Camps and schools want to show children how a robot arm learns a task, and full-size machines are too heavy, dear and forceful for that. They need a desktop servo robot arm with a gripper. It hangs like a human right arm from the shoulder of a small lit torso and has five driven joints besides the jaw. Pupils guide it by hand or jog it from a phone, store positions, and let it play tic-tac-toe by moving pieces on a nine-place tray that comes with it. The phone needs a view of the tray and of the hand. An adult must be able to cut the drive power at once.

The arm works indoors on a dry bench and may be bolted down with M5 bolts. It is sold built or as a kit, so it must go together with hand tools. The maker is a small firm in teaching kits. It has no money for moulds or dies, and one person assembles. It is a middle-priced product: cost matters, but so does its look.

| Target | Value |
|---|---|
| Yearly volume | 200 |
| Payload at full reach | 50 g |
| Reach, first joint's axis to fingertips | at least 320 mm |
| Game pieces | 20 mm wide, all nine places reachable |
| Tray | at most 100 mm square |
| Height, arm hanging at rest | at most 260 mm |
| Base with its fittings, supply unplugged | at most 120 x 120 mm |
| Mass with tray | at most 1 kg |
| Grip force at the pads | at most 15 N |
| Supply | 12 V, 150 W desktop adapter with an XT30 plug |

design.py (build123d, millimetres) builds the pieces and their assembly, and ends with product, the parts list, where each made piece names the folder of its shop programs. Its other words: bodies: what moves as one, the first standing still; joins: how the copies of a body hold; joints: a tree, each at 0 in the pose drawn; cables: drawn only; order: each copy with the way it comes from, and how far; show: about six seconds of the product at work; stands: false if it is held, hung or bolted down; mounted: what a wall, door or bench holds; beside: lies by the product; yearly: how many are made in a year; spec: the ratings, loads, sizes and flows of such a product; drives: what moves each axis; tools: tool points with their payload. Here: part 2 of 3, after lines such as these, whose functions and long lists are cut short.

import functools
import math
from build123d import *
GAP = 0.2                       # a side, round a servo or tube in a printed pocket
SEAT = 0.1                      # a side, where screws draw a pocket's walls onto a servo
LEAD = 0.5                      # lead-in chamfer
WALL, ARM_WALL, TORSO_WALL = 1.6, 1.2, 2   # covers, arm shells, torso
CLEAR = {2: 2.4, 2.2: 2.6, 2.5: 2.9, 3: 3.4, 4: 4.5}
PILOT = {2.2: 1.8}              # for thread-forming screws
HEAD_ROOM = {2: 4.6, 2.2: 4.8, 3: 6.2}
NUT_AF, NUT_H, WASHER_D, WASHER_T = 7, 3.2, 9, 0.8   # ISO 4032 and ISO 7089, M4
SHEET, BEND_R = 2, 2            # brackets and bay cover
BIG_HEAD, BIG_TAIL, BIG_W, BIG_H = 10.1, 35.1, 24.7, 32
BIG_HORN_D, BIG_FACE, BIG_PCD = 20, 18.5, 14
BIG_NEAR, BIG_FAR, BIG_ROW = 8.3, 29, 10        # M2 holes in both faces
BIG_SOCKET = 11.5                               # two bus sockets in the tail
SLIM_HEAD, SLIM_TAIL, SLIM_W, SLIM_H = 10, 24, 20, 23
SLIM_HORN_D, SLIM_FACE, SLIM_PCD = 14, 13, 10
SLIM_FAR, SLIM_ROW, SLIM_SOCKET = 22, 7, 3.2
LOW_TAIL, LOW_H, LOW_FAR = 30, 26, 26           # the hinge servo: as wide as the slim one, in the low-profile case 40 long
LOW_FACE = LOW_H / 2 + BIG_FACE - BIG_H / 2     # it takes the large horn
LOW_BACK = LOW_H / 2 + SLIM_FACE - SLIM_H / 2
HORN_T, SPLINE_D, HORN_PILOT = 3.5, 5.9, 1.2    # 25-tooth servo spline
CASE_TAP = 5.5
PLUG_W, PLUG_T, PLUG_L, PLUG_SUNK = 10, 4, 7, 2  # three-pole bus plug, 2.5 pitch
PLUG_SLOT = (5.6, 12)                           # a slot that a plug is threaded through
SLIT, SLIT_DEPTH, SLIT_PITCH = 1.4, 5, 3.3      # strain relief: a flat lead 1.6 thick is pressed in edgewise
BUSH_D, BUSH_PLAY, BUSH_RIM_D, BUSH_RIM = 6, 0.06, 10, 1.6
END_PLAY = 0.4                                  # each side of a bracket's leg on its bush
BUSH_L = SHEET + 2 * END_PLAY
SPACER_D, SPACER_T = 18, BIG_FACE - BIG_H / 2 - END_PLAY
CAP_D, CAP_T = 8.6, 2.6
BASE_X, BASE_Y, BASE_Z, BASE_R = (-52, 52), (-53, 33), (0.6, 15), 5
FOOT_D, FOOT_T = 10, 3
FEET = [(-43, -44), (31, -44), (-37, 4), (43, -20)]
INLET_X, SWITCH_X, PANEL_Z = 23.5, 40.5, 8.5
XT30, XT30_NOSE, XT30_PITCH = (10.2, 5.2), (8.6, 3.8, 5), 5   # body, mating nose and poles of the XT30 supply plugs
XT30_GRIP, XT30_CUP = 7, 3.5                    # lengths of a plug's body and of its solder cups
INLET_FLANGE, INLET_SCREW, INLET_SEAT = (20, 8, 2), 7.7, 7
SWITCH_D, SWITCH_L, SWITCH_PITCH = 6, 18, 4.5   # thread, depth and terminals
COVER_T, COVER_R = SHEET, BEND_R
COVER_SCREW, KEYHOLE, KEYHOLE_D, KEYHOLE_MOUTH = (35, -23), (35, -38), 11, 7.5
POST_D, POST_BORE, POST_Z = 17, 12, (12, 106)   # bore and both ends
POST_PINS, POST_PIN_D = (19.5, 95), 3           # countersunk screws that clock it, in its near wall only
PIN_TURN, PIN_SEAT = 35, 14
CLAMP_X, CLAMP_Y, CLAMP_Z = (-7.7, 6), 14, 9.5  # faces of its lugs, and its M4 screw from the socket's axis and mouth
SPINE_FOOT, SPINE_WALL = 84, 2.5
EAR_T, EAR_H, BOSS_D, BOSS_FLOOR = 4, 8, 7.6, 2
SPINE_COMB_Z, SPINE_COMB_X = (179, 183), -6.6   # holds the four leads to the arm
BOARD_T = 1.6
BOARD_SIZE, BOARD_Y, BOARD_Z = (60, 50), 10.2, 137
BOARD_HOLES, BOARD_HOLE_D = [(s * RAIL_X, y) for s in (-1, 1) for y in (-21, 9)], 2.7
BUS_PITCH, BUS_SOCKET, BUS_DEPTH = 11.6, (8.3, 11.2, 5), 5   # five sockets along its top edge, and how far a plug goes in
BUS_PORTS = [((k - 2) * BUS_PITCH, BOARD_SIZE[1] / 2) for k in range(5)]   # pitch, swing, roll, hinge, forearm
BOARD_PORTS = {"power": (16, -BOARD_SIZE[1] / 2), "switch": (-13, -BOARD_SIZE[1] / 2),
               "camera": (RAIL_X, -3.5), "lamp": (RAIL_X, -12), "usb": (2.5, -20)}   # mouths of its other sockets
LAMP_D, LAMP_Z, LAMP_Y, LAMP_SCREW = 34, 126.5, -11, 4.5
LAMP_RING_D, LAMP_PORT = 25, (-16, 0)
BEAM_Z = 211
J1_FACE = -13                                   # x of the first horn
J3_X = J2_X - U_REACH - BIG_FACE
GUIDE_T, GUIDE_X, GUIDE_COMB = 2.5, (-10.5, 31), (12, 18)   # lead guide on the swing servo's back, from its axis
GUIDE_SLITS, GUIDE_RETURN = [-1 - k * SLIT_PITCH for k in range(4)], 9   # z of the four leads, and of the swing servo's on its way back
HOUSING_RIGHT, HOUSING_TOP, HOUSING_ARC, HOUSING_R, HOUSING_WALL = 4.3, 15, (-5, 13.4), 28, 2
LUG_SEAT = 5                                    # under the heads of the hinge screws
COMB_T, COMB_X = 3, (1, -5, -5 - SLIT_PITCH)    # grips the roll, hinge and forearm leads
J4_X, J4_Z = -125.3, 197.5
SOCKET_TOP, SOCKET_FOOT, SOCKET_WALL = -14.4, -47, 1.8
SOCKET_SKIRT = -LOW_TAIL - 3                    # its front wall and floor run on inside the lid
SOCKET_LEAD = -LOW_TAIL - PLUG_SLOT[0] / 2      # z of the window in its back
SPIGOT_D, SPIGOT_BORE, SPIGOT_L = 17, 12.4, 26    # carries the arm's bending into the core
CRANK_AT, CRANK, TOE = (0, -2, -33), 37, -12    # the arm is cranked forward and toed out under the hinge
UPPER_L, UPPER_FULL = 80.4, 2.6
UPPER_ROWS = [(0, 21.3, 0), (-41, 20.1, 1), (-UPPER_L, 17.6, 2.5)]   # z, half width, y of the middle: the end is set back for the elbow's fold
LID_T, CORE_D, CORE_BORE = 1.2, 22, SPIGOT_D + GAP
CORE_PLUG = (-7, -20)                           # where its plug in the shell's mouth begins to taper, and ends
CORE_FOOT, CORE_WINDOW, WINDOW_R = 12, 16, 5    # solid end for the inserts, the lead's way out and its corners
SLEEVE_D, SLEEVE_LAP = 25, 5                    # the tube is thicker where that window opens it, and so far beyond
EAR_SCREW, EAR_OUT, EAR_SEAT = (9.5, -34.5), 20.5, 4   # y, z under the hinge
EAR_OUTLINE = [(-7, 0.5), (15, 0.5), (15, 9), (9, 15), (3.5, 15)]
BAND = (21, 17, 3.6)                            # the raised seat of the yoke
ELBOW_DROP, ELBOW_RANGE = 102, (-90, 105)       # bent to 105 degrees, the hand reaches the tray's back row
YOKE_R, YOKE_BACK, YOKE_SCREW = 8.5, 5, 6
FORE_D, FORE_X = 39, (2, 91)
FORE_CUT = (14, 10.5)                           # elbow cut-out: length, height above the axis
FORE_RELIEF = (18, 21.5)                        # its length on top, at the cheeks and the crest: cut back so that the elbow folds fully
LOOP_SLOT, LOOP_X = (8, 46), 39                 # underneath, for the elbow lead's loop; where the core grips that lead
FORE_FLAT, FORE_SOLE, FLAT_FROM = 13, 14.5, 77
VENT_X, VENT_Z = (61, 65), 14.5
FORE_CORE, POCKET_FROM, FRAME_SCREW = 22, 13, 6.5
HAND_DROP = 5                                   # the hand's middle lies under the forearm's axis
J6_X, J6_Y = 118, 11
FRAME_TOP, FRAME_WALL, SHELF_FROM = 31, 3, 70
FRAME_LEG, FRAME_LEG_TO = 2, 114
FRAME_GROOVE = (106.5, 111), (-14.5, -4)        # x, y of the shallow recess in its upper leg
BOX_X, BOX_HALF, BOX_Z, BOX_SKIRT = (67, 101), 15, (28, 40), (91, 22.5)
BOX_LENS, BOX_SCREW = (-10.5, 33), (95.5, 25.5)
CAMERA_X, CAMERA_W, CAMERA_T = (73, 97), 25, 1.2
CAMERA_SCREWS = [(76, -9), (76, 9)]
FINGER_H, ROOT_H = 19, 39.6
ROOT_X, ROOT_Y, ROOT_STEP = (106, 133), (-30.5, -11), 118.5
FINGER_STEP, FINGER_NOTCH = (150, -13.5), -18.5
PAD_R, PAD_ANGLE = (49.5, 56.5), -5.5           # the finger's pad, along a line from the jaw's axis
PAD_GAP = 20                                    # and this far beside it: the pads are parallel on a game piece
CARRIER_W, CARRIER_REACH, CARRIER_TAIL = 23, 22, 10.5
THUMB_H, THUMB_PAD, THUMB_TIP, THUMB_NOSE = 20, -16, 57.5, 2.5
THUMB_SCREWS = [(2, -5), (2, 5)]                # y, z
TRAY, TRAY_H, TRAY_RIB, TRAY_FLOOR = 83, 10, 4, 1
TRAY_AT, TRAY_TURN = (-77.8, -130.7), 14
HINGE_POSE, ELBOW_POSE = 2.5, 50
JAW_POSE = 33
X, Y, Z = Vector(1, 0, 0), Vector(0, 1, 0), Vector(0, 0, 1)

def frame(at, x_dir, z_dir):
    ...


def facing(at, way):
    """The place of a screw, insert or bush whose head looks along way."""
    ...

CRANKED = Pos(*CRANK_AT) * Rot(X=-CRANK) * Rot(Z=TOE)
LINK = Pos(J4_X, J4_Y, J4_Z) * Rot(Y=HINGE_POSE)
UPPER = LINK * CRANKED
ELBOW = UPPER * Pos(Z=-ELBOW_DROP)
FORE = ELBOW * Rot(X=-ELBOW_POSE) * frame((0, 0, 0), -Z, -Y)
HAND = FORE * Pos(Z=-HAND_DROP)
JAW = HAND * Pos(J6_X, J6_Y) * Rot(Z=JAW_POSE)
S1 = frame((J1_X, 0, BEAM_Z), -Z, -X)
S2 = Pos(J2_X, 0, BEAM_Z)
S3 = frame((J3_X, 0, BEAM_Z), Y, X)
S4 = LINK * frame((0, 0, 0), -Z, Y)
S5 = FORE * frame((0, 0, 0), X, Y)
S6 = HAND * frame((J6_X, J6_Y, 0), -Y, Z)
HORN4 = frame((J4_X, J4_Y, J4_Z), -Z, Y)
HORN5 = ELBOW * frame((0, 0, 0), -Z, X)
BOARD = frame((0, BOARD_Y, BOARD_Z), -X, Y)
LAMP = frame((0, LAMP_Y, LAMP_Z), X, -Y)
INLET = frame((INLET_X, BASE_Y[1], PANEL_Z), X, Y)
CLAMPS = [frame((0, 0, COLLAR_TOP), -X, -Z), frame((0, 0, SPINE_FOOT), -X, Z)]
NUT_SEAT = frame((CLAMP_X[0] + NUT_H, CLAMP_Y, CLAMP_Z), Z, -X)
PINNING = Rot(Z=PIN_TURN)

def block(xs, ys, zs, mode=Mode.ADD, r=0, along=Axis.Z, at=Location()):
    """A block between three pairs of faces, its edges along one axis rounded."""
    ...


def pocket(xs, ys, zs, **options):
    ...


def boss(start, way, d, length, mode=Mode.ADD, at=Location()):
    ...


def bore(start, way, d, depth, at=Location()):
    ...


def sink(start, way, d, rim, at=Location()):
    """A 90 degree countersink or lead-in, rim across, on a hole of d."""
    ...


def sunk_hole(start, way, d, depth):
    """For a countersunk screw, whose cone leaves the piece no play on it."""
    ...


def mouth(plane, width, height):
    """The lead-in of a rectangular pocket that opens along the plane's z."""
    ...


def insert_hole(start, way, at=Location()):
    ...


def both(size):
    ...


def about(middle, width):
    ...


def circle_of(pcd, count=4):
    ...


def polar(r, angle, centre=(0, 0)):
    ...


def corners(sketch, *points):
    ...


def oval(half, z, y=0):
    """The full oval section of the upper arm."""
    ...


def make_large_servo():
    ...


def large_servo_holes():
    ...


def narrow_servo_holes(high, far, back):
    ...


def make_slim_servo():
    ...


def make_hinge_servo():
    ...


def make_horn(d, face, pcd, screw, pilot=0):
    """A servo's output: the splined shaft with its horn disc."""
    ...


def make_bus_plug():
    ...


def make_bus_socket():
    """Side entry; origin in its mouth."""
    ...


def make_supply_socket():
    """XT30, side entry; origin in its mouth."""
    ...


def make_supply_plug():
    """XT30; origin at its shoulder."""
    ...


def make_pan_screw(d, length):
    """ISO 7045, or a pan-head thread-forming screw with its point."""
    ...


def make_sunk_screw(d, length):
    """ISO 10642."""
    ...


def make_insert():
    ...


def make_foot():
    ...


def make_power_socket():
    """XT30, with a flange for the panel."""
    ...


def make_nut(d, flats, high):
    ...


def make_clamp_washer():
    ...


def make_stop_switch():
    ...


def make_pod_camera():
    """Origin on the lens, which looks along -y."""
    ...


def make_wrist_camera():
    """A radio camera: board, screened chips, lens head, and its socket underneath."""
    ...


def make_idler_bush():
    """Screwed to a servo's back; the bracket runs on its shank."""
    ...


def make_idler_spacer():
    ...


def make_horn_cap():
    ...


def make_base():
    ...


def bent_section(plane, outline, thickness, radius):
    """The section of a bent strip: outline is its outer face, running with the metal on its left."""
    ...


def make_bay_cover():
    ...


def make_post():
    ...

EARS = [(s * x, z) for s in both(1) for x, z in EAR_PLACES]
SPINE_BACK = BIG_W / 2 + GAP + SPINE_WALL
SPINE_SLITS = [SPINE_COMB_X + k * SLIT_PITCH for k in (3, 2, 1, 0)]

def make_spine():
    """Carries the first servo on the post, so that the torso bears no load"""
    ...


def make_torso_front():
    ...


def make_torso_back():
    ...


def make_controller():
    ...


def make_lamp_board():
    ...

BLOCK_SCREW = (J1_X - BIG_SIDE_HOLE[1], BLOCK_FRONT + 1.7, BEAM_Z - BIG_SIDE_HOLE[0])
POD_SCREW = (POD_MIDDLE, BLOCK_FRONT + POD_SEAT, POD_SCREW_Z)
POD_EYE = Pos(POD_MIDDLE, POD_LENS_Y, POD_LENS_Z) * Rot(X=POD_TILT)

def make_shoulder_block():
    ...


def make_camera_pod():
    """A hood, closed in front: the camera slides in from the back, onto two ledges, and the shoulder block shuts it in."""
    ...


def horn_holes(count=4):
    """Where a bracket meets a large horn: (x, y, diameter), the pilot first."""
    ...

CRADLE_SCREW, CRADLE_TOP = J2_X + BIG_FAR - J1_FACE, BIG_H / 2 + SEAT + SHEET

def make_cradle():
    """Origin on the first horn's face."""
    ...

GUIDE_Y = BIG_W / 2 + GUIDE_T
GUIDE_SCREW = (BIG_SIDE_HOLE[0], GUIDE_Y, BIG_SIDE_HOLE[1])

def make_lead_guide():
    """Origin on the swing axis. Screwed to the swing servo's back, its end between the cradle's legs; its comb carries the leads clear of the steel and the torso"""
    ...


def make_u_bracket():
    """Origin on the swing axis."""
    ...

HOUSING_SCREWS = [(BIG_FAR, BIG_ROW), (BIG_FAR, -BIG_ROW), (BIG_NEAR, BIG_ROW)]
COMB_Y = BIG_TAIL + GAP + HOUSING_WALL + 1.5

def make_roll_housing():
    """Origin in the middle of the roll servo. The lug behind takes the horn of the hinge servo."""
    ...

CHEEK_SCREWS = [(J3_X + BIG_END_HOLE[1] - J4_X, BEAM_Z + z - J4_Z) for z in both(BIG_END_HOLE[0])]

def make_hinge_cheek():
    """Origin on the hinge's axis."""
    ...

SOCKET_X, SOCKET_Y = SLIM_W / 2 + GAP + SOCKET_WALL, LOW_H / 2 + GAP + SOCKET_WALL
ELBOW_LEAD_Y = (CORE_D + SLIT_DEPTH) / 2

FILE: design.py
def make_arm_socket():
    """Origin on the hinge's axis. Is screwed to both faces of the hinge servo's tail; its sole and spigot lie along the crank."""
    slot_t, slot_w = PLUG_SLOT
    with BuildPart() as part:
        block(both(SOCKET_X), both(SOCKET_Y), (SOCKET_FOOT, SOCKET_TOP), r=1.5)
        split(bisect_by=Plane(CRANKED).offset(LID_T + SEAT), keep=Keep.TOP)
        block(both(SOCKET_X), both(SOCKET_Y), (SOCKET_SKIRT, SOCKET_TOP), r=1.5)
        spigot = Solid.make_cylinder(SPIGOT_D / 2, SPIGOT_L + 2 * LID_T, Plane.XY.offset(-SPIGOT_L))
        add(CRANKED * spigot.chamfer(LEAD, None, spigot.edges().group_by(Axis.Z)[0]))
        pocket(both(SLIM_W / 2 + GAP), both(LOW_H / 2 + SEAT), (-LOW_TAIL, SOCKET_TOP))
        mouth(Plane((0, 0, SOCKET_TOP)), SLIM_W + 2 * GAP, LOW_H + 2 * SEAT)
        # two leads come in at the back, and the forearm's leaves through the spigot
        bore((0, 0, 3), -Z, SPIGOT_BORE, SPIGOT_L + 3, CRANKED)
        pocket(about(0, slot_w), (CRANK_AT[1], SOCKET_Y), about(SOCKET_LEAD, slot_t))
        mouth(Plane((0, SOCKET_Y, SOCKET_LEAD), x_dir=X, z_dir=Y), slot_w, slot_t)
        for s in both(1):
            for x in both(SLIM_ROW):
                sunk_hole((x, s * SOCKET_Y, -LOW_FAR), -s * Y, 2, 3)
            insert_hole((s * SOCKET_X, *EAR_SCREW), -s * X)
    return part.part


def make_upper_core():
    """Origin in the mouth of the shell. A lid with two ears for the socket, on a tube that ends at the shell's floor."""
    top, end = UPPER_ROWS[0][1], WALL - UPPER_L
    plug = top - ARM_WALL - 0.6
    link, square = CRANKED.inverse(), Rot(Z=-TOE)
    window = (end + CORE_FOOT, end + CORE_FOOT + CORE_WINDOW)
    with BuildPart() as part:
        extrude(oval(top - 0.3, 0), LID_T, dir=Z)
        loft([oval(plug, 0), oval(plug, CORE_PLUG[0]), oval(CORE_D / 2 - 1.5, CORE_PLUG[1])], ruled=True)
        boss((0, 0, -4), -Z, CORE_D, -4 - end)
        chamfer(part.edges().group_by(Axis.Z)[0], LEAD)
        # a sleeve carries the arm's twist past the window; its back is flat, to let the lead by
        low, high, step = window[0] - SLEEVE_LAP, window[1] + SLEEVE_LAP, SLEEVE_D - CORE_D
        with BuildSketch(Plane.XZ):
            Polygon((0, low - step), (CORE_D / 2, low - step), (SLEEVE_D / 2, low), (SLEEVE_D / 2, high), (CORE_D / 2, high + step), (0, high + step), align=None)
        revolve(axis=Axis.Z)
        pocket(both(SLEEVE_D / 2), (CORE_D / 2 + GAP, SLEEVE_D), (low - step, high + step))
        for s in both(1):
            with BuildSketch(Plane(square * frame((s * (SOCKET_X + SEAT), 0, 0), Y, X))):
                Polygon(*EAR_OUTLINE, align=None)
            ear = extrude(amount=s * (EAR_OUT - SOCKET_X - SEAT), mode=Mode.PRIVATE).solid()
            add(ear.fillet(1, ear.faces().sort_by(Axis((0, 0, 0), s * X).located(square))[-1].edges()))
            bore((s * EAR_OUT, *EAR_SCREW), -s * X, CLEAR[3], EAR_OUT - SOCKET_X, link)
            bore((s * (SOCKET_X + EAR_SEAT), *EAR_SCREW), s * X, HEAD_ROOM[3], 5, link)
        # room for the socket's front wall, its spigot and the lead
        pocket(both(SOCKET_X + SEAT), (-SOCKET_Y - GAP, 0), (SOCKET_SKIRT - GAP, 0), at=link)
        bore((0, 0, LID_T), -Z, CORE_BORE, LID_T - end - CORE_FOOT)
        sink((0, 0, LID_T), -Z, CORE_BORE, CORE_BORE + 2 * LEAD)
        pocket(about(0, PLUG_SLOT[1] + GAP), (0, CORE_D), window, r=WINDOW_R, along=Axis.Y)
        # a grip for the elbow lead, above the shell's slot
        block(both(SLIT_PITCH), (CORE_D / 2 - 1, CORE_D / 2 + SLIT_DEPTH), (end, end + CORE_FOOT / 2), r=0.8)
        pocket(both(SLIT / 2), (CORE_D / 2, CORE_D), (end, end + CORE_FOOT / 2))
        for x in both(YOKE_SCREW):
            insert_hole((x, 0, end), Z)
    return part.part


def make_upper_shell():
    wide, deep, high = BAND
    with BuildPart() as part:
        loft([oval(half, z, y) for z, half, y in UPPER_ROWS])
        fillet(part.edges().group_by(Axis.Z)[0], 1.2)
        loft([oval(half - ARM_WALL, max(z, WALL - UPPER_L) + (z == 0) * 0.5, y) for z, half, y in UPPER_ROWS], mode=Mode.SUBTRACT)
        block(both(wide / 2), both(deep / 2), (-UPPER_L - high, -UPPER_L), r=2)
        for x in both(YOKE_SCREW):
            bore((x, 0, -UPPER_L - high), Z, CLEAR[3], high + WALL)
        # way for the elbow lead and its plug
        slot_t, slot_w = PLUG_SLOT
        pocket(about(0, slot_w), about(ELBOW_LEAD_Y, slot_t), (-UPPER_L - 1, WALL - UPPER_L))
        for z, out in ((-UPPER_L, -Z), (WALL - UPPER_L, Z)):
            mouth(Plane((0, ELBOW_LEAD_Y, z), x_dir=X, z_dir=out), slot_w, slot_t)
    return part.part


YOKE_TOP = ELBOW_DROP - UPPER_L - BAND[2]


def yoke_plan(web):
    """One leg of the yoke, from the elbow's axis to web."""
    with BuildSketch() as plan:
        Circle(YOKE_R)
        Polygon((0, -YOKE_R), (web, -YOKE_R), (web, YOKE_BACK), (YOKE_TOP - SHEET - BEND_R - 1, YOKE_BACK), polar(YOKE_R, 70), align=None)
    return plan.sketch


def make_elbow_yoke():
    """Origin on the elbow's axis."""
    outer = SLIM_FACE + SHEET
    with BuildPart() as part:
        extrude(bent_section(Plane.XZ, [(outer, -YOKE_R), (outer, YOKE_TOP), (-outer, YOKE_TOP), (-outer, -YOKE_R)], SHEET, BEND_R), 2 * YOKE_R, both=True)
        extrude(frame((0, 0, 0), Z, -X) * yoke_plan(YOKE_TOP + 1), outer + 1, both=True, mode=Mode.INTERSECT)
        for x in both(YOKE_SCREW):
            bore((x, 0, YOKE_TOP), -Z, CLEAR[3], SHEET)
        for y, z in circle_of(SLIM_PCD):
            sunk_hole((outer, y, z), -X, 2, SHEET)
        bore((-outer, 0, 0), X, BUSH_D, SHEET)
    return part.part


# ---------------------------------------------------------------- forearm and hand
POCKET_Y, POCKET_Z = SLIM_H / 2 + SEAT + 2, SLIM_W / 2 + GAP + 2


def make_forearm_core():
    """Origin on the elbow's axis. Holds the elbow servo's tail, and leads its cable to the hand"""
    end, half = FORE_X[1] - ARM_WALL, FORE_CORE / 2
    with BuildPart() as part:
        block((POCKET_FROM, SLIM_TAIL + 3), both(POCKET_Y), both(POCKET_Z))
        boss((0, 0, 0), X, FORE_D - 2 * ARM_WALL - 2 * GAP, end, Mode.INTERSECT)
        block((SLIM_TAIL, end), both(half), both(half), r=2, along=Axis.X)
        chamfer(part.edges().group_by(Axis.X)[-1], LEAD)
        pocket((POCKET_FROM, SLIM_TAIL), both(SLIM_H / 2 + SEAT), both(SLIM_W / 2 + GAP))
        mouth(Plane((POCKET_FROM, 0, 0), x_dir=Y, z_dir=-X), SLIM_H + 2 * SEAT, SLIM_W + 2 * GAP)
        with BuildSketch(Plane.YZ.offset(SLIM_TAIL)):
            RectangleRounded(FORE_CORE - 4, FORE_CORE - 4, 1)
        with BuildSketch(Plane.YZ.offset(end - 16)):
            RectangleRounded(FORE_CORE - 4, FORE_CORE - 4, 1)
        with BuildSketch(Plane.YZ.offset(end - 9)):
            RectangleRounded(*PLUG_SLOT, 1)
        loft(ruled=True, mode=Mode.SUBTRACT)
        pocket((end - 9, end), about(0, PLUG_SLOT[0]), about(0, PLUG_SLOT[1]), r=1, along=Axis.X)
        # the elbow lead's plug goes in by a window, and the lead is then pressed into the slit beyond it
        window = LOOP_X - SLIT_DEPTH / 2
        pocket((SLIM_TAIL + 4, window), both(PLUG_SLOT[1] / 2 + 1), (-half, 0), r=1)
        pocket((window, window + SLIT_DEPTH), about(-SLIM_SOCKET, SLIT), (-half, 0))
        for y in both(FRAME_SCREW):
            insert_hole((end, y, 0), -X)
        for s in both(1):
            for z in both(SLIM_ROW):
                sunk_hole((SLIM_FAR, s * POCKET_Y, z), -s * Y, 2, 3)
    return part.part


def forearm_body(inset):
    with BuildPart() as part:
        boss((FORE_X[0] - inset, 0, 0), X, FORE_D - 2 * inset, FORE_X[1] - FORE_X[0])
        pocket((FLAT_FROM - inset, FORE_X[1]), both(FORE_D), (inset - FORE_SOLE, -FORE_D))
        block((VENT_X[1] + inset, FORE_X[1] - inset), both(FORE_FLAT - inset), (-5, FORE_D / 2 + GAP - inset), r=3 - inset, along=Axis.X)
        for s in both(1):
            pocket((FLAT_FROM - inset, FORE_X[1]), (s * (FORE_FLAT - inset), s * FORE_D), both(FORE_D))
    return part.part


def make_forearm_shell():
    length, height = FORE_CUT
    outside, inside = forearm_body(0), forearm_body(ARM_WALL)
    with BuildPart() as part:
        add(outside)
        add(inside, mode=Mode.SUBTRACT)
        with BuildSketch(Plane.XZ) as side:
            Polygon((FORE_X[0], -height), (length, -height), (length, -FORE_D), (FORE_X[1], -FORE_D), (FORE_X[1], FORE_D),
                    (FORE_RELIEF[1], FORE_D), (FORE_RELIEF[1], FORE_D / 2 - 2), (FORE_RELIEF[0], height), (FORE_X[0], height), align=None)
            fillet(side.vertices().group_by(Axis.X)[0], 4)
        extrude(amount=FORE_D, both=True, mode=Mode.INTERSECT)
        pocket((0, POCKET_FROM + 1), both(SLIM_FACE + SHEET + 0.7), both(height))
        pocket(VENT_X, both(FORE_D), (VENT_Z, FORE_D))
        pocket((0, LOOP_SLOT[1]), about(-SLIM_SOCKET / 2, LOOP_SLOT[0]), (-FORE_D, -height), r=3)
        pocket((FORE_X[1] - ARM_WALL, FORE_X[1]), about(0, PLUG_SLOT[0]), about(0, PLUG_SLOT[1]), r=1, along=Axis.X)
        for y in both(FRAME_SCREW):
            bore((FORE_X[1], y, 0), -X, CLEAR[3], ARM_WALL)
    return part.part


SERVO6_BACK, SERVO6_TAIL = J6_X - BIG_W / 2, J6_Y - BIG_TAIL
FRAME_SCREWS = [(J6_X - BIG_ROW, J6_Y - BIG_FAR, 1), (J6_X - BIG_ROW, J6_Y - BIG_FAR, -1), (J6_X - BIG_ROW, J6_Y - BIG_NEAR, -1)]
PAD = Pos(J6_X, J6_Y) * Rot(Z=PAD_ANGLE) * Pos(Y=-PAD_GAP)
FINGER_SCREW = (J6_X + BIG_ROW, J6_Y - BIG_FAR, ROOT_H / 2 - 1.6)


def make_gripper_frame():
    """A cup on the wrist with two legs for the jaw servo, and a shelf for the camera."""
    leg, face, half = BIG_H / 2 + SEAT + FRAME_LEG, SERVO6_BACK - GAP, BOX_HALF - WALL - GAP
    hollow = BIG_H / 2 - 1.5
    with BuildPart() as part:
        block((FORE_X[1], BOX_X[1] - WALL - GAP), both(half), (-leg, FRAME_TOP))
        block((SHELF_FROM, FORE_X[1]), both(half), (HAND_DROP + FORE_D / 2 + 2 * GAP, FRAME_TOP))
        block((FORE_X[1], face), both(half), both(leg))
        block((face - 3, FRAME_LEG_TO), (SERVO6_TAIL + 0.6, half), both(leg))
        pocket((face, FRAME_LEG_TO), both(40), both(BIG_H / 2 + SEAT))
        with BuildSketch(Plane.XY.offset(BIG_H / 2)):
            Polygon((face, 20), (face, 4), (FRAME_LEG_TO + 1, -5.5), (FRAME_LEG_TO + 1, 20), align=None)
        extrude(amount=4, mode=Mode.SUBTRACT)
        # hollow, with ways for the leads
        pocket((FORE_X[1] + FRAME_WALL, face), both(10.5), both(hollow))
        pocket((FORE_X[1], face), about(0, PLUG_SLOT[0]), about(HAND_DROP, PLUG_SLOT[1]))
        mouth(Plane((FORE_X[1], 0, HAND_DROP), x_dir=Y, z_dir=-X), *PLUG_SLOT)
        for s in both(1):
            pocket((FORE_X[1] + FRAME_WALL, face - 3), (-20, 0), (s * hollow, s * (hollow - PLUG_SLOT[1])))
        pocket((CAMERA_X[1] - 3.4, CAMERA_X[1] + 0.4), both(3.4), (0, FRAME_TOP))
        for y in both(FRAME_SCREW):
            bore((FORE_X[1], y, HAND_DROP), X, CLEAR[3], FRAME_WALL)
        for x, y, s in FRAME_SCREWS:
            sunk_hole((x, y, s * leg), -s * Z, 2, FRAME_LEG)
        pocket(*FRAME_GROOVE, (leg - LEAD, leg), r=1)
        for x, y in CAMERA_SCREWS:
            bore((x, y, FRAME_TOP), -Z, PILOT[2.2], 8)
        bore((BOX_SCREW[0], -BOX_HALF, BOX_SCREW[1]), Y, PILOT[2.2], 8.5)
    return part.part


def make_wrist_box():
    with BuildPart() as part:
        block(BOX_X, both(BOX_HALF), (BOX_SKIRT[1], BOX_Z[1]), r=2.5)
        fillet(part.edges().group_by(Axis.Z)[-1], 1.8)
        pocket((BOX_X[0], BOX_SKIRT[0]), both(BOX_HALF), (BOX_SKIRT[1], BOX_Z[0]))
        pocket((BOX_X[0] + WALL, BOX_X[1] - WALL), both(BOX_HALF - WALL), (BOX_SKIRT[1], BOX_Z[1] - WALL), r=0.4)
        with BuildSketch(Plane.YZ.offset(BOX_X[1])):
            with Locations(BOX_LENS):
                SlotOverall(5, 3.8, rotation=90)
        extrude(amount=-WALL, mode=Mode.SUBTRACT)
        bore((BOX_SCREW[0], -BOX_HALF, BOX_SCREW[1]), Y, CLEAR[2.2], WALL)
    return part.part


def make_finger():
    """The fixed jaw: its root wraps the tail of the jaw servo."""
    heel, tip = (tuple((PAD * Pos(r)).position)[:2] for r in PAD_R)
    step_x, step_y = FINGER_STEP
    with BuildPart() as part:
        with BuildSketch() as plan:
            with BuildLine():
                Polyline((ROOT_X[1], ROOT_Y[0]), (ROOT_X[1], ROOT_Y[1]), (step_x, step_y), (step_x, FINGER_NOTCH))
                ThreePointArc((step_x, FINGER_NOTCH), (step_x + 8, FINGER_NOTCH + 0.3), heel)
                Line(heel, tip)
                Spline(tip, (tip[0] - 2.5, tip[1] - 6.5), (step_x + 9, ROOT_Y[0] + 1.5), (step_x - 3, ROOT_Y[0] - 0.6), (ROOT_X[1], ROOT_Y[0]))
            make_face()
            fillet(corners(plan, heel, tip), 0.8)
        extrude(amount=FINGER_H / 2, both=True)
        chamfer([e for e in part.edges().filter_by(Plane.XY) if e.center().X > ROOT_X[1] + 1], 0.5)
        block((ROOT_STEP, ROOT_X[1]), ROOT_Y, both(ROOT_H / 2), r=0.8)
        block((ROOT_X[0], ROOT_STEP + 1), (ROOT_Y[0], SERVO6_TAIL - GAP), both(ROOT_H / 2), r=0.8)
        pocket((ROOT_X[0], J6_X + BIG_W / 2 + GAP), (SERVO6_TAIL - GAP, 0), both(BIG_H / 2 + SEAT))
        pocket((ROOT_X[0], J6_X + PLUG_W / 2 + 1), (ROOT_Y[0] + WALL, 0), both(BIG_SOCKET + 3))      # leads
        x, y, seat = FINGER_SCREW
        for s in both(1):
            bore((x, y, s * BIG_H / 2), s * Z, CLEAR[2], 4)
            bore((x, y, s * seat), s * Z, HEAD_ROOM[2], 4)
    return part.part


def carrier_plan(web):
    """The carrier's flange, from its tail to web."""
    with BuildSketch() as plan:
        with Locations((-CARRIER_TAIL, 0)):
            Rectangle(CARRIER_TAIL + web, CARRIER_W, align=(Align.MIN, Align.CENTER))
        fillet(plan.vertices().group_by(Axis.X)[0], 8)
    return plan.sketch


def make_thumb_carrier():
    """Origin on the jaw's axis."""
    top = BIG_FACE + SHEET
    with BuildPart() as part:
        extrude(bent_section(Plane.XZ, [(CARRIER_REACH, -THUMB_H / 2), (CARRIER_REACH, top), (-CARRIER_TAIL, top)], SHEET, BEND_R), CARRIER_W, both=True)
        extrude(carrier_plan(CARRIER_REACH + 1), top + 1, both=True, mode=Mode.INTERSECT)
        for x, y, d in horn_holes(2):
            bore((x, y, top), -Z, d, SHEET)
        for y, z in THUMB_SCREWS:
            bore((CARRIER_REACH, y, z), -X, CLEAR[3], SHEET)
    return part.part


def make_thumb():
    """Origin on the jaw's axis."""
    root, half = CARRIER_REACH, CARRIER_W / 2 - 0.7
    heel, tip = (polar(r, THUMB_PAD) for r in (PAD_R[0], THUMB_TIP))
    nose = polar(THUMB_NOSE, THUMB_PAD + 90, tip)
    with BuildPart() as part:
        with BuildSketch() as plan:
            with BuildLine():
                Polyline((root, half), (root, -half), (root + 5.5, -half + 1.5), (root + 8, -5.5))
                Spline((root + 8, -5.5), (root + 15, -5.8), (root + 21, -9), heel)
                Line(heel, tip)
                Line(tip, nose)
                Spline(nose, (nose[0] - 1.8, nose[1] + 3.6), (root + 27.5, -3), (root + 17, 5.3), (root, half))
            make_face()
            fillet(corners(plan, tip, nose, (root, half)), 0.8)
        extrude(amount=THUMB_H / 2, both=True)
        chamfer([e for e in part.edges().filter_by(Plane.XY) if e.center().X > root + 1], 0.5)
        for y, z in THUMB_SCREWS:
            insert_hole((root, y, z), X)
    return part.part


def make_tray():
    pitch = (TRAY - TRAY_RIB) / 3
    with BuildPart() as part:
        block(both(TRAY / 2), both(TRAY / 2), (0, TRAY_H), r=1)
        chamfer(part.edges().filter_by(Plane.XY), 0.4)
        with BuildSketch(Plane.XY.offset(TRAY_FLOOR)):
            with GridLocations(pitch, pitch, 3, 3):
                RectangleRounded(pitch - TRAY_RIB, pitch - TRAY_RIB, 0.5)
        extrude(amount=TRAY_H, mode=Mode.SUBTRACT)
    return part.part


# ---------------------------------------------------------------- where the small parts sit
def plugs(servo, tail, *sockets):
    return [servo * Pos(tail - PLUG_SUNK, 0, z) for z in sockets]


def on_horn(horn, face, pcd, seat=SHEET):
    return [horn * Pos(x, y, face + seat) for x, y in circle_of(pcd)]


def on_back(servo, depth):
    return servo * facing((0, 0, -depth), -Z)


BUS_SOCKETS = [BOARD * frame((x, y, BOARD_T + BUS_SOCKET[2] / 2), Y, Z) for x, y in BUS_PORTS]
BOARD_PLUGS = [place * Pos(PLUG_L - BUS_DEPTH) for place in BUS_SOCKETS]
SUPPLY = BOARD * frame((*BOARD_PORTS["power"], BOARD_T + XT30[1] / 2), -Y, Z)
PLUGS = [*plugs(S1, BIG_TAIL, -BIG_SOCKET), *plugs(S2, BIG_TAIL, BIG_SOCKET), *plugs(S3, BIG_TAIL, BIG_SOCKET), *plugs(S4, LOW_TAIL, SLIM_SOCKET),
         *plugs(S5, SLIM_TAIL, *both(SLIM_SOCKET)), *plugs(S6, BIG_TAIL, *both(BIG_SOCKET)), *BOARD_PLUGS]
BUSHES = [on_back(S2, BIG_H / 2 + SPACER_T + BUSH_L), on_back(S4, LOW_BACK - END_PLAY + BUSH_L), on_back(S5, SLIM_FACE - END_PLAY + BUSH_L)]
CENTRES = [*(horn * Pos(Z=BIG_FACE + HORN_PILOT) for horn in (S1, S2, S3)), HORN4 * Pos(Z=LOW_FACE + HORN_PILOT)]
INSERTS = [Pos(*COVER_SCREW, BASE_Z[1]),
           *(LINK * facing((s * SOCKET_X, *EAR_SCREW), s * X) for s in both(1)),
           *(UPPER * facing((x, 0, WALL - UPPER_L), -Z) for x in both(YOKE_SCREW)),
           *(FORE * facing((FORE_X[1] - ARM_WALL, y, 0), X) for y in both(FRAME_SCREW)),
           *(JAW * facing((CARRIER_REACH, y, z), -X) for y, z in THUMB_SCREWS)]

if __name__ == "__main__":
    large_servo, plug, socket = make_large_servo(), make_bus_plug(), make_bus_socket()
    large_horn = make_horn(BIG_HORN_D, BIG_FACE, BIG_PCD, 2.5, HORN_PILOT)
    nut, washer = make_nut(4, NUT_AF, NUT_H), make_clamp_washer()

    bush, insert, foot = make_idler_bush(), make_insert(), make_foot()
    m2x5, m25x5, m4x16 = (make_pan_screw(*size) for size in ((2, 5), (2.5, 5), (4, 16)))
    m3x6, m3x8, m3x10, m3x12 = (make_pan_screw(3, length) for length in (6, 8, 10, 12))
    st6, st13 = (make_pan_screw(2.2, length) for length in (6.5, 13))
    sunk2x5, sunk2x6, sunk25x8, sunk3x8, sunk3x10 = (make_sunk_screw(*size) for size in ((2, 5), (2, 6), (2.5, 8), (3, 8), (3, 10)))
    assembly = Compound(children=[
        Location() * make_base(),  # Base-1
        *[Pos(x, y, FOOT_T) * foot for x, y in FEET],  # Foot
        INLET * make_power_socket(),  # Power socket-1
        *[INLET * Pos(x, 0, INLET_FLANGE[2]) * st6 for x in both(INLET_SCREW)],  # Inlet screw
        frame((SWITCH_X, BASE_Y[1], PANEL_Z), X, Y) * make_stop_switch(),  # Stop switch-1
        frame((SWITCH_X, BASE_Y[1], PANEL_Z), X, Y) * make_nut(SWITCH_D, SWITCH_D + 2, 2),  # Switch nut-1
        Location() * make_bay_cover(),  # Bay cover-1
        Pos(*COVER_SCREW, BASE_Z[1] + COVER_T) * sunk3x8,  # Cover screw-1
        Pos(Z=POST_Z[0]) * make_post(),  # Post-1
        *[PINNING * facing((PIN_SEAT, 0, z), X) * sunk3x8 for z in POST_PINS],  # Post screw
        *[place * NUT_SEAT * nut for place in CLAMPS],  # Clamp nut
        *[place * facing((CLAMP_X[1], CLAMP_Y, CLAMP_Z), X) * washer for place in CLAMPS],  # Clamp washer
        *[place * facing((CLAMP_X[1] + WASHER_T, CLAMP_Y, CLAMP_Z), X) * m4x16 for place in CLAMPS],  # Clamp screw
        Location() * make_spine(),  # Spine-1
        BOARD * make_controller(),  # Controller-1
        *[place * socket for place in BUS_SOCKETS],  # Bus socket
        SUPPLY * make_supply_socket(),  # Supply socket-1
        SUPPLY * make_supply_plug(),  # Supply plug-1
        LAMP * make_lamp_board(),  # Lamp board-1
        *[BOARD * Pos(x, y, BOARD_T) * st6 for x, y in BOARD_HOLES],  # Board screw
        *[LAMP * Pos(x, 0, BOARD_T) * st6 for x in both(LAMP_SCREW)],  # Board screw
        Location() * make_torso_front(),  # Torso front-1
        Location() * make_torso_back(),  # Torso back-1
        *[facing((x, EAR_T / 2 + BOSS_FLOOR, z), Y) * st13 for x, z in EARS],  # Torso screw
        *[place * large_servo for place in (S1, S2, S3, S6)],  # Large servo
        *[place * large_horn for place in (S1, S2, S3, JAW)],  # Large horn
        S4 * make_hinge_servo(),  # Hinge servo-1
        HORN4 * make_horn(BIG_HORN_D, LOW_FACE, BIG_PCD, 2.5, HORN_PILOT),  # Hinge horn-1
        S5 * make_slim_servo(),  # Slim servo-1
        HORN5 * make_horn(SLIM_HORN_D, SLIM_FACE, SLIM_PCD, 2),  # Slim horn-1
        *[place * m3x6 for place in CENTRES],  # Centre screw
        *[place * plug for place in PLUGS],  # Bus plug
        *[place * insert for place in INSERTS],  # Insert
        *[place * bush for place in BUSHES],  # Idler bush
        BUSHES[0] * Pos(Z=BUSH_RIM) * sunk3x10,  # Long bush screw-1
        *[place * Pos(Z=BUSH_RIM) * sunk3x8 for place in BUSHES[1:]],  # Bush screw
        *[S1 * facing((BIG_FAR, y, s * (BIG_H / 2 + SEAT + SPINE_WALL)), s * Z) * sunk2x6 for s in both(1) for y in both(BIG_ROW)],  # Spine screw
        Location() * make_shoulder_block(),  # Shoulder block-1
        facing(BLOCK_SCREW, -Y) * m2x5,  # Block screw-1
        Location() * make_camera_pod(),  # Camera pod-1
        POD_EYE * make_pod_camera(),  # Pod camera-1
        facing(POD_SCREW, Y) * st6,  # Pod screw-1
        Pos(J1_FACE, 0, BEAM_Z) * make_cradle(),  # Cradle-1
        *[place * m25x5 for horn in (S1, S2, S3) for place in on_horn(horn, BIG_FACE, BIG_PCD)],  # Horn screw
        *[S2 * facing((BIG_FAR, y, s * CRADLE_TOP), s * Z) * sunk2x5 for s in both(1) for y in both(BIG_ROW)],  # Cradle screw
        S2 * make_lead_guide(),  # Lead guide-1
        S2 * facing(GUIDE_SCREW, Y) * sunk2x6,  # Guide screw-1
        S2 * make_u_bracket(),  # U-bracket-1
        on_back(S2, BIG_H / 2) * make_idler_spacer(),  # Idler spacer-1
        Pos(J3_X, 0, BEAM_Z) * make_roll_housing(),  # Roll housing-1
        *[S3 * facing((y, z, -BIG_H / 2 - HOUSING_WALL), -Z) * sunk2x5 for y, z in HOUSING_SCREWS],  # Housing screw
        frame((J4_X, -BIG_HEAD, J4_Z), X, -Y) * make_hinge_cheek(),  # Hinge cheek-1
        *[facing((J4_X + x, -BIG_HEAD - SHEET, J4_Z + z), -Y) * m2x5 for x, z in CHEEK_SCREWS],  # Cheek screw
        *[place * sunk25x8 for place in on_horn(HORN4, LOW_FACE, BIG_PCD, LUG_SEAT)],  # Hinge screw
        LINK * make_arm_socket(),  # Arm socket-1
        *[LINK * facing((x, s * SOCKET_Y, -LOW_FAR), s * Y) * sunk2x5 for s in both(1) for x in both(SLIM_ROW)],  # Socket screw
        UPPER * make_upper_core(),  # Upper core-1
        *[LINK * facing((s * (SOCKET_X + EAR_SEAT), *EAR_SCREW), s * X) * m3x8 for s in both(1)],  # Ear screw
        UPPER * make_upper_shell(),  # Upper shell-1
        ELBOW * make_elbow_yoke(),  # Elbow yoke-1
        *[ELBOW * facing((x, 0, YOKE_TOP - SHEET), -Z) * m3x12 for x in both(YOKE_SCREW)],  # Yoke screw
        *[place * sunk2x5 for place in on_horn(HORN5, SLIM_FACE, SLIM_PCD)],  # Elbow screw
        FORE * make_forearm_core(),  # Forearm core-1
        *[FORE * facing((SLIM_FAR, s * POCKET_Y, z), s * Y) * sunk2x5 for s in both(1) for z in both(SLIM_ROW)],  # Core screw
        FORE * make_forearm_shell(),  # Forearm shell-1
        HAND * make_gripper_frame(),  # Gripper frame-1
        *[FORE * facing((FORE_X[1] + FRAME_WALL, y, 0), X) * m3x10 for y in both(FRAME_SCREW)],  # Wrist screw
        *[HAND * facing((x, y, s * (BIG_H / 2 + SEAT + FRAME_LEG)), s * Z) * sunk2x5 for x, y, s in FRAME_SCREWS],  # Frame screw
        HAND * make_wrist_camera(),  # Wrist camera-1
        *[HAND * Pos(x, y, FRAME_TOP + CAMERA_T) * st6 for x, y in CAMERA_SCREWS],  # Camera screw
        HAND * make_wrist_box(),  # Wrist box-1
        HAND * facing((BOX_SCREW[0], -BOX_HALF, BOX_SCREW[1]), -Y) * st6,  # Box screw-1
        HAND * make_finger(),  # Finger-1
        *[HAND * facing((*FINGER_SCREW[:2], s * FINGER_SCREW[2]), s * Z) * m2x5 for s in both(1)],  # Finger screw
        JAW * make_thumb_carrier(),  # Thumb carrier-1
        *[JAW * Pos(x, y, BIG_FACE + SHEET) * m25x5 for x, y, _ in horn_holes(2)[1:]],  # Horn screw
        JAW * Pos(Z=BIG_FACE + SHEET) * make_horn_cap(),  # Horn cap-1
        JAW * Pos(Z=BIG_FACE + SHEET + CAP_T) * m3x8,  # Cap screw-1
        JAW * make_thumb(),  # Thumb-1
        *[JAW * facing((CARRIER_REACH - SHEET, y, z), -X) * m3x6 for y, z in THUMB_SCREWS],  # Thumb screw
        Pos(*TRAY_AT) * Rot(Z=TRAY_TURN) * make_tray(),  # Tray-1
    ])


# ---------------------------------------------------------------- product
def copies(name, first, last=None):
    return [f"{name}-{k}" for k in range(first, (last or first) + 1)]


def point(place, at=(0, 0, 0)):
    return [round(v, 3) for v in (place * Pos(*at)).position]


def way(place, direction):
    return [round(v, 5) for v in (place * Pos(*direction)).position - place.position]


def made(material, finish, *names):
    return {name: {"folder": name.lower().replace(" ", "_").replace("-", "_"), "material": material, "finish": finish} for name in names}


def screws(size, *names, finish="zinc steel"):
    return {name: {"bought": size, "finish": finish} for name in names}


def tapped(holes, depth):
    pitch = {2: 0.4, 2.5: 0.45, 3: 0.5, 6: 0.75}
    return [{"male": False, "d": d, "pitch": pitch[d], "from": list(start), "to": list(Vector(start) + into * depth)} for start, into, d in holes]


def put(names, place, direction, travel):
    return {"put": [names] if isinstance(names, str) else names, "from": way(place, direction), "travel": travel}


def lead(d, *stations, finish="black rubber"):
    return {"d": d, "finish": finish, "through": [[body, point(place, at), way(place, Vector(heading).normalized())] for body, place, at, heading in stations]}


WORLD = Location()
WHITE, BLACK, YELLOW, ANODISED, BLACKENED = "#f2f2f2 plastic", "#1b1b1c plastic", "#e0b420 plastic", "#1d1d1f anodised", "blackened steel"
LARGE = "serial bus servo 12 V 30 kg cm 45 rpm 2.7 A, 45.2 x 24.7 x 32, steel gears 345:1, two ball bearings, 12-bit magnetic encoder"
LOW = "serial bus servo 12 V 18 kg cm 45 rpm 1.8 A, low-profile case 40 x 20 x 26, steel gears, two ball bearings, 12-bit magnetic encoder"
SLIM = "serial bus servo 12 V 14 kg cm 100 rpm 1.5 A, 34 x 20 x 23, steel gears, two ball bearings, 12-bit magnetic encoder"


def horn_threads(face):
    return tapped([((x, y, face), -Z, 2.5) for x, y in circle_of(BIG_PCD)], HORN_T) + tapped([((0, 0, face + HORN_PILOT), -Z, 3)], 7)


pieces = {
    **made("PETG", WHITE, "Base", "Spine", "Roll housing", "Finger", "Thumb", "Tray"),
    **made("PETG", BLACK, "Lead guide", "Upper core", "Forearm core", "Gripper frame"),
    **made("PA12", WHITE, "Arm socket"),
    **made("resin", WHITE, "Shoulder block", "Upper shell", "Forearm shell", "Wrist box"),
    **made("resin", BLACK, "Camera pod"),
    **made("resin", "#f7e9e4 plastic", "Torso front", "Torso back"),     # translucent white, tinted only by the lamp
    **made("aluminium 5052-H32", ANODISED, "Bay cover", "U-bracket", "Hinge cheek", "Thumb carrier"),
    **made("aluminium 6061-T6", ANODISED, "Post"),
    **made("structural steel S355", "#1d1d1f paint", "Cradle", "Elbow yoke"),
    **made("acetal (POM)", BLACK, "Idler bush", "Idler spacer", "Horn cap"),
    **made("FR4", "green plastic", "Controller"),
    **made("FR4", WHITE, "Lamp board"),
    "Large servo": {"bought": LARGE, "finish": BLACK, "grams": 57, "threads": tapped(large_servo_holes(), CASE_TAP)},
    "Large horn": {"bought": LARGE, "finish": "aluminium", "grams": 6, "threads": horn_threads(BIG_FACE)},
    "Hinge servo": {"bought": LOW, "finish": BLACK, "grams": 42, "threads": tapped(narrow_servo_holes(LOW_H, LOW_FAR, LOW_BACK), CASE_TAP)},
    "Hinge horn": {"bought": LOW, "finish": "aluminium", "grams": 6, "threads": horn_threads(LOW_FACE)},
    "Slim servo": {"bought": SLIM, "finish": BLACK, "grams": 32, "threads": tapped(narrow_servo_holes(SLIM_H, SLIM_FAR, SLIM_FACE), CASE_TAP)},
    "Slim horn": {"bought": SLIM, "finish": "aluminium", "grams": 4, "threads": tapped([((x, y, SLIM_FACE), -Z, 2) for x, y in circle_of(SLIM_PCD)], HORN_T)},
    "Bus plug": {"bought": "keyed 3-pole plug 3 A, 2.5 pitch, crimped on its bus lead", "finish": BLACK, "material": "PA6", "grams": 0.3},
    "Bus socket": {"bought": "keyed 3-pole board header 3 A, 2.5 pitch, side entry, tinned pins", "finish": WHITE, "grams": 0.4},
    "Supply socket": {"bought": "XT30 board header 15 A, side entry, gilt pins", "finish": YELLOW, "grams": 1.5},
    "Supply plug": {"bought": "XT30 plug 15 A, soldered on the supply lead", "finish": YELLOW, "material": "PA6", "grams": 1},
    "Pod camera": {"bought": "USB camera module 5 V 0.4 W, 8 x 8 x 6, 120 degree lens", "finish": BLACK, "grams": 1},
    "Wrist camera": {"bought": "Wi-Fi camera module 12 V 1 W, 24 x 25", "finish": "aluminium", "grams": 6},
    "Power socket": {"bought": "XT30 panel inlet 15 A, flange 20 x 8", "finish": BLACK, "grams": 2},
    "Stop switch": {"bought": "miniature toggle switch 6 A 30 V DC, M6 x 0.75 bush", "finish": "nickel", "grams": 4,
                    "threads": [{"male": True, "d": SWITCH_D, "pitch": 0.75, "from": [0, 0, 5], "to": [0, 0, -3]}]},
    "Switch nut": {"bought": "panel nut M6 x 0.75, 8 across flats", "finish": "zinc steel", "material": "brass", "grams": 0.4, "threads": tapped([((0, 0, 0), Z, SWITCH_D)], 2)},
    "Foot": {"bought": "FOOT 10x3"},
    "Insert": {"bought": "INSERT M3x4"},
    # screws into horns, servo cases and the post are bought with a nylon locking patch
    **screws("ISO7045 M2x5", "Block screw", "Cheek screw", "Finger screw"),
    **screws("ISO10642 M2x5", "Cradle screw", "Housing screw", "Core screw", "Frame screw"),
    **screws("ISO10642 M2x6", "Spine screw", "Guide screw"),
    **screws("ISO10642 M2.5x8", "Hinge screw"),
    **screws("ISO7045 M2.5x5", "Horn screw"),
    **screws("ISO7045 M3x6", "Thumb screw", "Centre screw"),
    **screws("ISO7045 M3x8", "Cap screw"),
    **screws("ISO7045 M3x8", "Ear screw", finish=BLACKENED),
    **screws("ISO7045 M3x10", "Wrist screw"),
    **screws("ISO10642 M2x5", "Socket screw", "Elbow screw", finish=BLACKENED),
    **screws("ISO10642 M3x8", "Cover screw", "Bush screw", finish=BLACKENED),
    **screws("ISO10642 M3x10", "Long bush screw", finish=BLACKENED),
    **screws("ISO7045 M3x12", "Yoke screw", finish=BLACKENED),
    **screws("TAPPING 2.2x6.5", "Board screw", "Pod screw", "Camera screw", "Box screw", "Inlet screw"),
    **screws("TAPPING 2.2x13", "Torso screw"),
    **screws("ISO10642 M3x8", "Post screw"),
    **screws("ISO7045 M4x16", "Clamp screw"),
    **screws("ISO7089 M4", "Clamp washer"),
    **screws("ISO4032 M4", "Clamp nut"),
}
pieces["Post"]["threads"] = tapped([((*polar(POST_D / 2, PIN_TURN), z - POST_Z[0]), Vector(*polar(-1, PIN_TURN)), POST_PIN_D) for z in POST_PINS], (POST_D - POST_BORE) / 2)

bodies = {
    "stand": ["Base-1"],
    "shoulder": ["Large horn-1", "Centre screw-1", "Cradle-1", *copies("Horn screw", 1, 4), "Large servo-2", *copies("Cradle screw", 1, 4), "Bus plug-2",
                 "Lead guide-1", "Guide screw-1", "Idler spacer-1", "Idler bush-1", "Long bush screw-1"],
    "swing bracket": ["Large horn-2", "U-bracket-1", "Large horn-3", *copies("Centre screw", 2, 3), *copies("Horn screw", 5, 12)],
    "roll head": ["Large servo-3", "Bus plug-3", "Roll housing-1", *copies("Housing screw", 1, 3), "Hinge cheek-1", *copies("Cheek screw", 1, 2),
                  "Hinge horn-1", "Centre screw-4", *copies("Hinge screw", 1, 4)],
    "upper arm": ["Hinge servo-1", "Bus plug-4", "Idler bush-2", "Bush screw-1", "Arm socket-1", *copies("Socket screw", 1, 4), *copies("Insert", 2, 5),
                  "Upper core-1", *copies("Ear screw", 1, 2), "Upper shell-1", "Elbow yoke-1", *copies("Yoke screw", 1, 2), "Slim horn-1", *copies("Elbow screw", 1, 4)],
    "forearm": ["Slim servo-1", *copies("Bus plug", 5, 8), "Idler bush-3", "Bush screw-2", "Forearm core-1", *copies("Core screw", 1, 4), *copies("Insert", 6, 7),
                "Forearm shell-1", "Gripper frame-1", *copies("Wrist screw", 1, 2), "Large servo-4", *copies("Frame screw", 1, 3), "Wrist camera-1",
                *copies("Camera screw", 1, 2), "Wrist box-1", "Box screw-1", "Finger-1", *copies("Finger screw", 1, 2)],
    "thumb": ["Large horn-4", "Thumb carrier-1", *copies("Horn screw", 13, 14), "Horn cap-1", "Cap screw-1", "Thumb-1", *copies("Insert", 8, 9), *copies("Thumb screw", 1, 2)],
}

SERVOS = [*copies("Large servo", 1, 3), "Hinge servo-1", "Slim servo-1", "Large servo-4"]
PLUG_HOSTS = [*SERVOS[:5], SERVOS[4], SERVOS[5], SERVOS[5], *copies("Bus socket", 1, 5)]
INSERT_HOSTS = ["Base-1", *(name for name in ("Arm socket-1", "Upper core-1", "Forearm core-1", "Thumb-1") for _ in range(2))]
# "press": the inserts are knurled and melted in, and the plugs hold by their friction locks
joins = [*([foot, "Base-1", "glue"] for foot in copies("Foot", 1, 4)),
         *([f"Insert-{k + 1}", host, "press"] for k, host in enumerate(INSERT_HOSTS)),
         *([f"Bus plug-{k + 1}", host, "press"] for k, host in enumerate(PLUG_HOSTS)),
         ["Supply plug-1", "Supply socket-1", "press"],
         *([name, "Controller-1", "solder"] for name in (*copies("Bus socket", 1, 5), "Supply socket-1")),
         *(["Post-1", name, "clamp"] for name in ("Base-1", "Spine-1"))]

JAW_GRIP = PAD_ANGLE - THUMB_PAD - JAW_POSE     # from the pose to where the pads are parallel
JAW_SHUT = JAW_GRIP - math.floor(math.degrees(math.asin(PAD_GAP / THUMB_TIP)))   # and to where the thumb's tip meets the finger
AXES = [("shoulder pitch", S1, -Z, [-90, 90]), ("shoulder swing", S2, Z, [-80, 80]), ("roll", S3, Z, [-90, 90]),
        ("upper hinge", S4, Z, [-HINGE_POSE, 110 - HINGE_POSE]), ("elbow", S5, -Z, [end - ELBOW_POSE for end in ELBOW_RANGE]), ("jaw", S6, Z, [JAW_SHUT, JAW_SHUT + 70])]
LINKS = list(bodies)
joints = [{"name": name, "type": "hinge", "on": LINKS[k], "moves": LINKS[k + 1], "at": point(place), "axis": way(place, axis), "range": span}
          for k, (name, place, axis, span) in enumerate(AXES)]

# peak is the stall torque and rated a third of it; the jaw's servo is held to 0.5 N m, 9 N at the pads, by its torque limit
RATINGS = {"Large": {"rated": 0.98, "peak": 2.94, "speed": 270}, "Hinge": {"rated": 0.59, "peak": 1.77, "speed": 270}, "Slim": {"rated": 0.46, "peak": 1.37, "speed": 600}}
drives = [{"joint": joint["name"], "by": [servo, servo.replace("servo", "horn")], **RATINGS[servo.split()[0]], "brake": False} for joint, servo in zip(joints, SERVOS)]
drives[-1] |= {"rated": 0.5, "peak": 0.5}

# Supply: a 12 V 12.5 A adapter plugs into the XT30 inlet (15 A); two 1.5 mm2 wires rise through the post to the XT30 on the controller.
#   The stop switch holds the controller's main MOSFET on, by two thin wires: opened, or with a wire broken, it cuts everything, and the arm sinks.
# 12 V rail, 1000 uF, 12.1 A with every servo stalled: five branches, each with its own 3 A fuse, 3 A plugs and 22 AWG lead (ground, 12 V, data).
#   pitch 2.7 A | swing 2.7 A | roll 2.7 A | hinge 1.8 A | elbow 1.5 A, and on from it the jaw, 0.6 A at its torque limit, and the wrist camera, 0.1 A.
#   Each servo has its own bridge, encoder and overload cut-out. No brakes, no fans. Each flat lead is drawn as one strand
# 5 V rail, 2 A step-down on the controller: the pod camera (USB lead), and the lamp board (two wires, switched by a transistor).
# 3.3 V rail, 1 A regulator on the controller: the radio module, the bus buffer, and the serial bridge of the USB-C port that programs it.
#   A TVS array at that port clamps both data lines to ground, ahead of the bridge.
# At every joint the leads are gripped in slits on both sides, with a loop between that is long enough for the whole range.
BUS, MAIN, THIN = 1.6, 2.2, 0.9
SIDE_PORT, TOP_PORT = BOARD_T + 1.5, BOARD_T + 4.3
BIG_EXIT, LOW_EXIT, SLIM_EXIT = (tail - PLUG_SUNK for tail in (BIG_TAIL, LOW_TAIL, SLIM_TAIL))
TURN = 3 * BUS + 0.1


def fixed(*stations):
    return [("stand", WORLD, at, heading) for at, heading in stations]


def backward(stations):
    return [(body, place, at, -heading) for body, place, at, heading in stations[::-1]]


def u_turn(start, end, heading):
    """Half a circle, which sets out along heading."""
    start, end = Vector(start), Vector(end)
    return (start, heading), ((start + end + heading * (end - start).length) / 2, end - start), (end, -heading)


def supply_wire(side, finish):
    """From the inlet, along the duct, up the post, out at the spine's back, and round into the supply plug."""
    pole, x, y = side * XT30_PITCH / 2, side * 1.3, -side * 1.3
    cup = (SUPPLY * Pos(XT30_GRIP + XT30_CUP, -pole)).position
    return lead(MAIN, ("stand", INLET, (pole, 0, -XT30_GRIP - XT30_CUP), -Z),
                *fixed(((INLET_X + pole, y + 7.5, 5.5), -Y), ((INLET_X + pole - 7.5, y, 4), -X), ((7.5, y, 4), -X), ((0, y, 11.5), Z),
                       ((x, -3.5, 90), Z), ((x, -3.5, 101.5), Z), ((x, 4, 109), Y), ((x, 13, 109), Y), *u_turn((x, 20.3, cup.Z), cup, -Z)), finish=finish)


def switch_wire(terminal, side):
    u, v = BOARD_PORTS["switch"]
    pin, apart = (BOARD * Pos(u + side * 0.5, v, SIDE_PORT)).position, side * 0.6
    return lead(THIN, *fixed(((SWITCH_X - terminal, BASE_Y[1] - SWITCH_L, PANEL_Z), -Y), ((28, apart, 7.5), -X), ((8, apart, 7.5), -X), ((4, apart, 11.5), Z),
                             ((4, apart, 103), Z), ((4.2, 6, 109 - apart), Y), ((4.2, 13, 109 - apart), Y),
                             *u_turn((4.2, 19 - apart, 103), (pin.X, pin.Y, 103), -Z), (pin, Z)))


def round_the_board(port, shift):
    """Up out of a socket on the controller, and round its edge to the front."""
    u, v = BOARD_PORTS[port]
    edge = BOARD_SIZE[0] / 2 + 2.5
    return [("stand", BOARD, (u, v + shift, TOP_PORT), Z), ("stand", BOARD, ((u + edge) / 2, v + shift, TOP_PORT + 3), X),
            ("stand", BOARD, (edge, v + shift, TOP_PORT), -Z), ("stand", BOARD, (edge, v + shift, -BOARD_Y - 4), -Z)]


def lamp_wire(shift, finish):
    return lead(THIN, *round_the_board("lamp", shift), ("stand", LAMP, (LAMP_PORT[0], LAMP_PORT[1] + shift, SIDE_PORT), X), finish=finish)


GUIDE_LEAD = GUIDE_Y + SLIT_DEPTH / 2
ROLL_Y, ROLL_SOLE = COMB_Y + SLIT_DEPTH / 2, HOUSING_ARC[1] - HOUSING_R


def through_guide(z):
    return [("shoulder", S2, (x, GUIDE_LEAD, z), -X) for x in GUIDE_COMB[::-1]]


def to_shoulder(k):
    """Lead k of swing, roll, hinge and forearm: from the controller, through the spine's comb, and in a loop behind the pitch joint to the guide."""
    x, y, z = SPINE_SLITS[k], SPINE_BACK + SLIT_DEPTH / 2, BEAM_Z + GUIDE_SLITS[k]
    plug, comb = BOARD_PLUGS[k + 1].position, Vector(x, y, SPINE_COMB_Z[0])
    chord = (comb - plug).normalized()
    return [*fixed((plug, Z), ((plug + comb + Y) / 2, 2 * chord.Z * chord - Z), (comb, Z), ((x, y, 193), Z),
                   ((x, 31, z), Y), *u_turn((x, 38, z), (-17, 38, z), Y)),
            ("shoulder", WORLD, (-25, GUIDE_LEAD, z), -X), *through_guide(GUIDE_SLITS[k])]


def to_roll_head(k):
    """On from the guide, in a loop behind the swing and roll joints, and down through the roll housing's comb."""
    z, x = GUIDE_SLITS[k], COMB_X[k - 1]
    return [*to_shoulder(k), ("shoulder", S2, (4, 27, z), Y), ("swing bracket", S2, (4, 60, z), Y), ("swing bracket", S2, (-20, 80, z + 2), -X),
            ("roll head", S3, (ROLL_Y + 14, z / 2 + 1, x), -X), *(("roll head", S3, (ROLL_Y, ROLL_SOLE + up, x), -Y) for up in (COMB_T, 0))]


def to_upper_arm(k, x):
    """On from the comb, in a loop behind the hinge, and in at the arm socket's window."""
    level = BEAM_Z + ROLL_SOLE + 2 * k - 13
    return [*to_roll_head(k), ("roll head", WORLD, (J3_X + COMB_X[k - 1] - 7, ROLL_Y, level), -X), ("roll head", WORLD, (J4_X + 4 + x, ROLL_Y + 4, level), Y - X),
            ("roll head", WORLD, (J4_X - 3 + x, ROLL_Y + 17, 177), -Z), ("upper arm", LINK, (x, SOCKET_Y + 20, SOCKET_LEAD), -Y),
            ("upper arm", LINK, (x, SLIM_SOCKET + TURN, SOCKET_LEAD), -Y)]


def jaw_exit(z):
    """Out of a socket of the jaw servo, and round into the gripper frame."""
    y = J6_Y - BIG_EXIT - TURN
    return [("forearm", S6, (BIG_EXIT, 0, z), X), ("forearm", HAND, (J6_X - TURN, y, z), -X), ("forearm", HAND, (104, y, z), -X), ("forearm", HAND, (98.5, y + 5.5, z), Y),
            ("forearm", HAND, (98.5, -8, z), Y)]
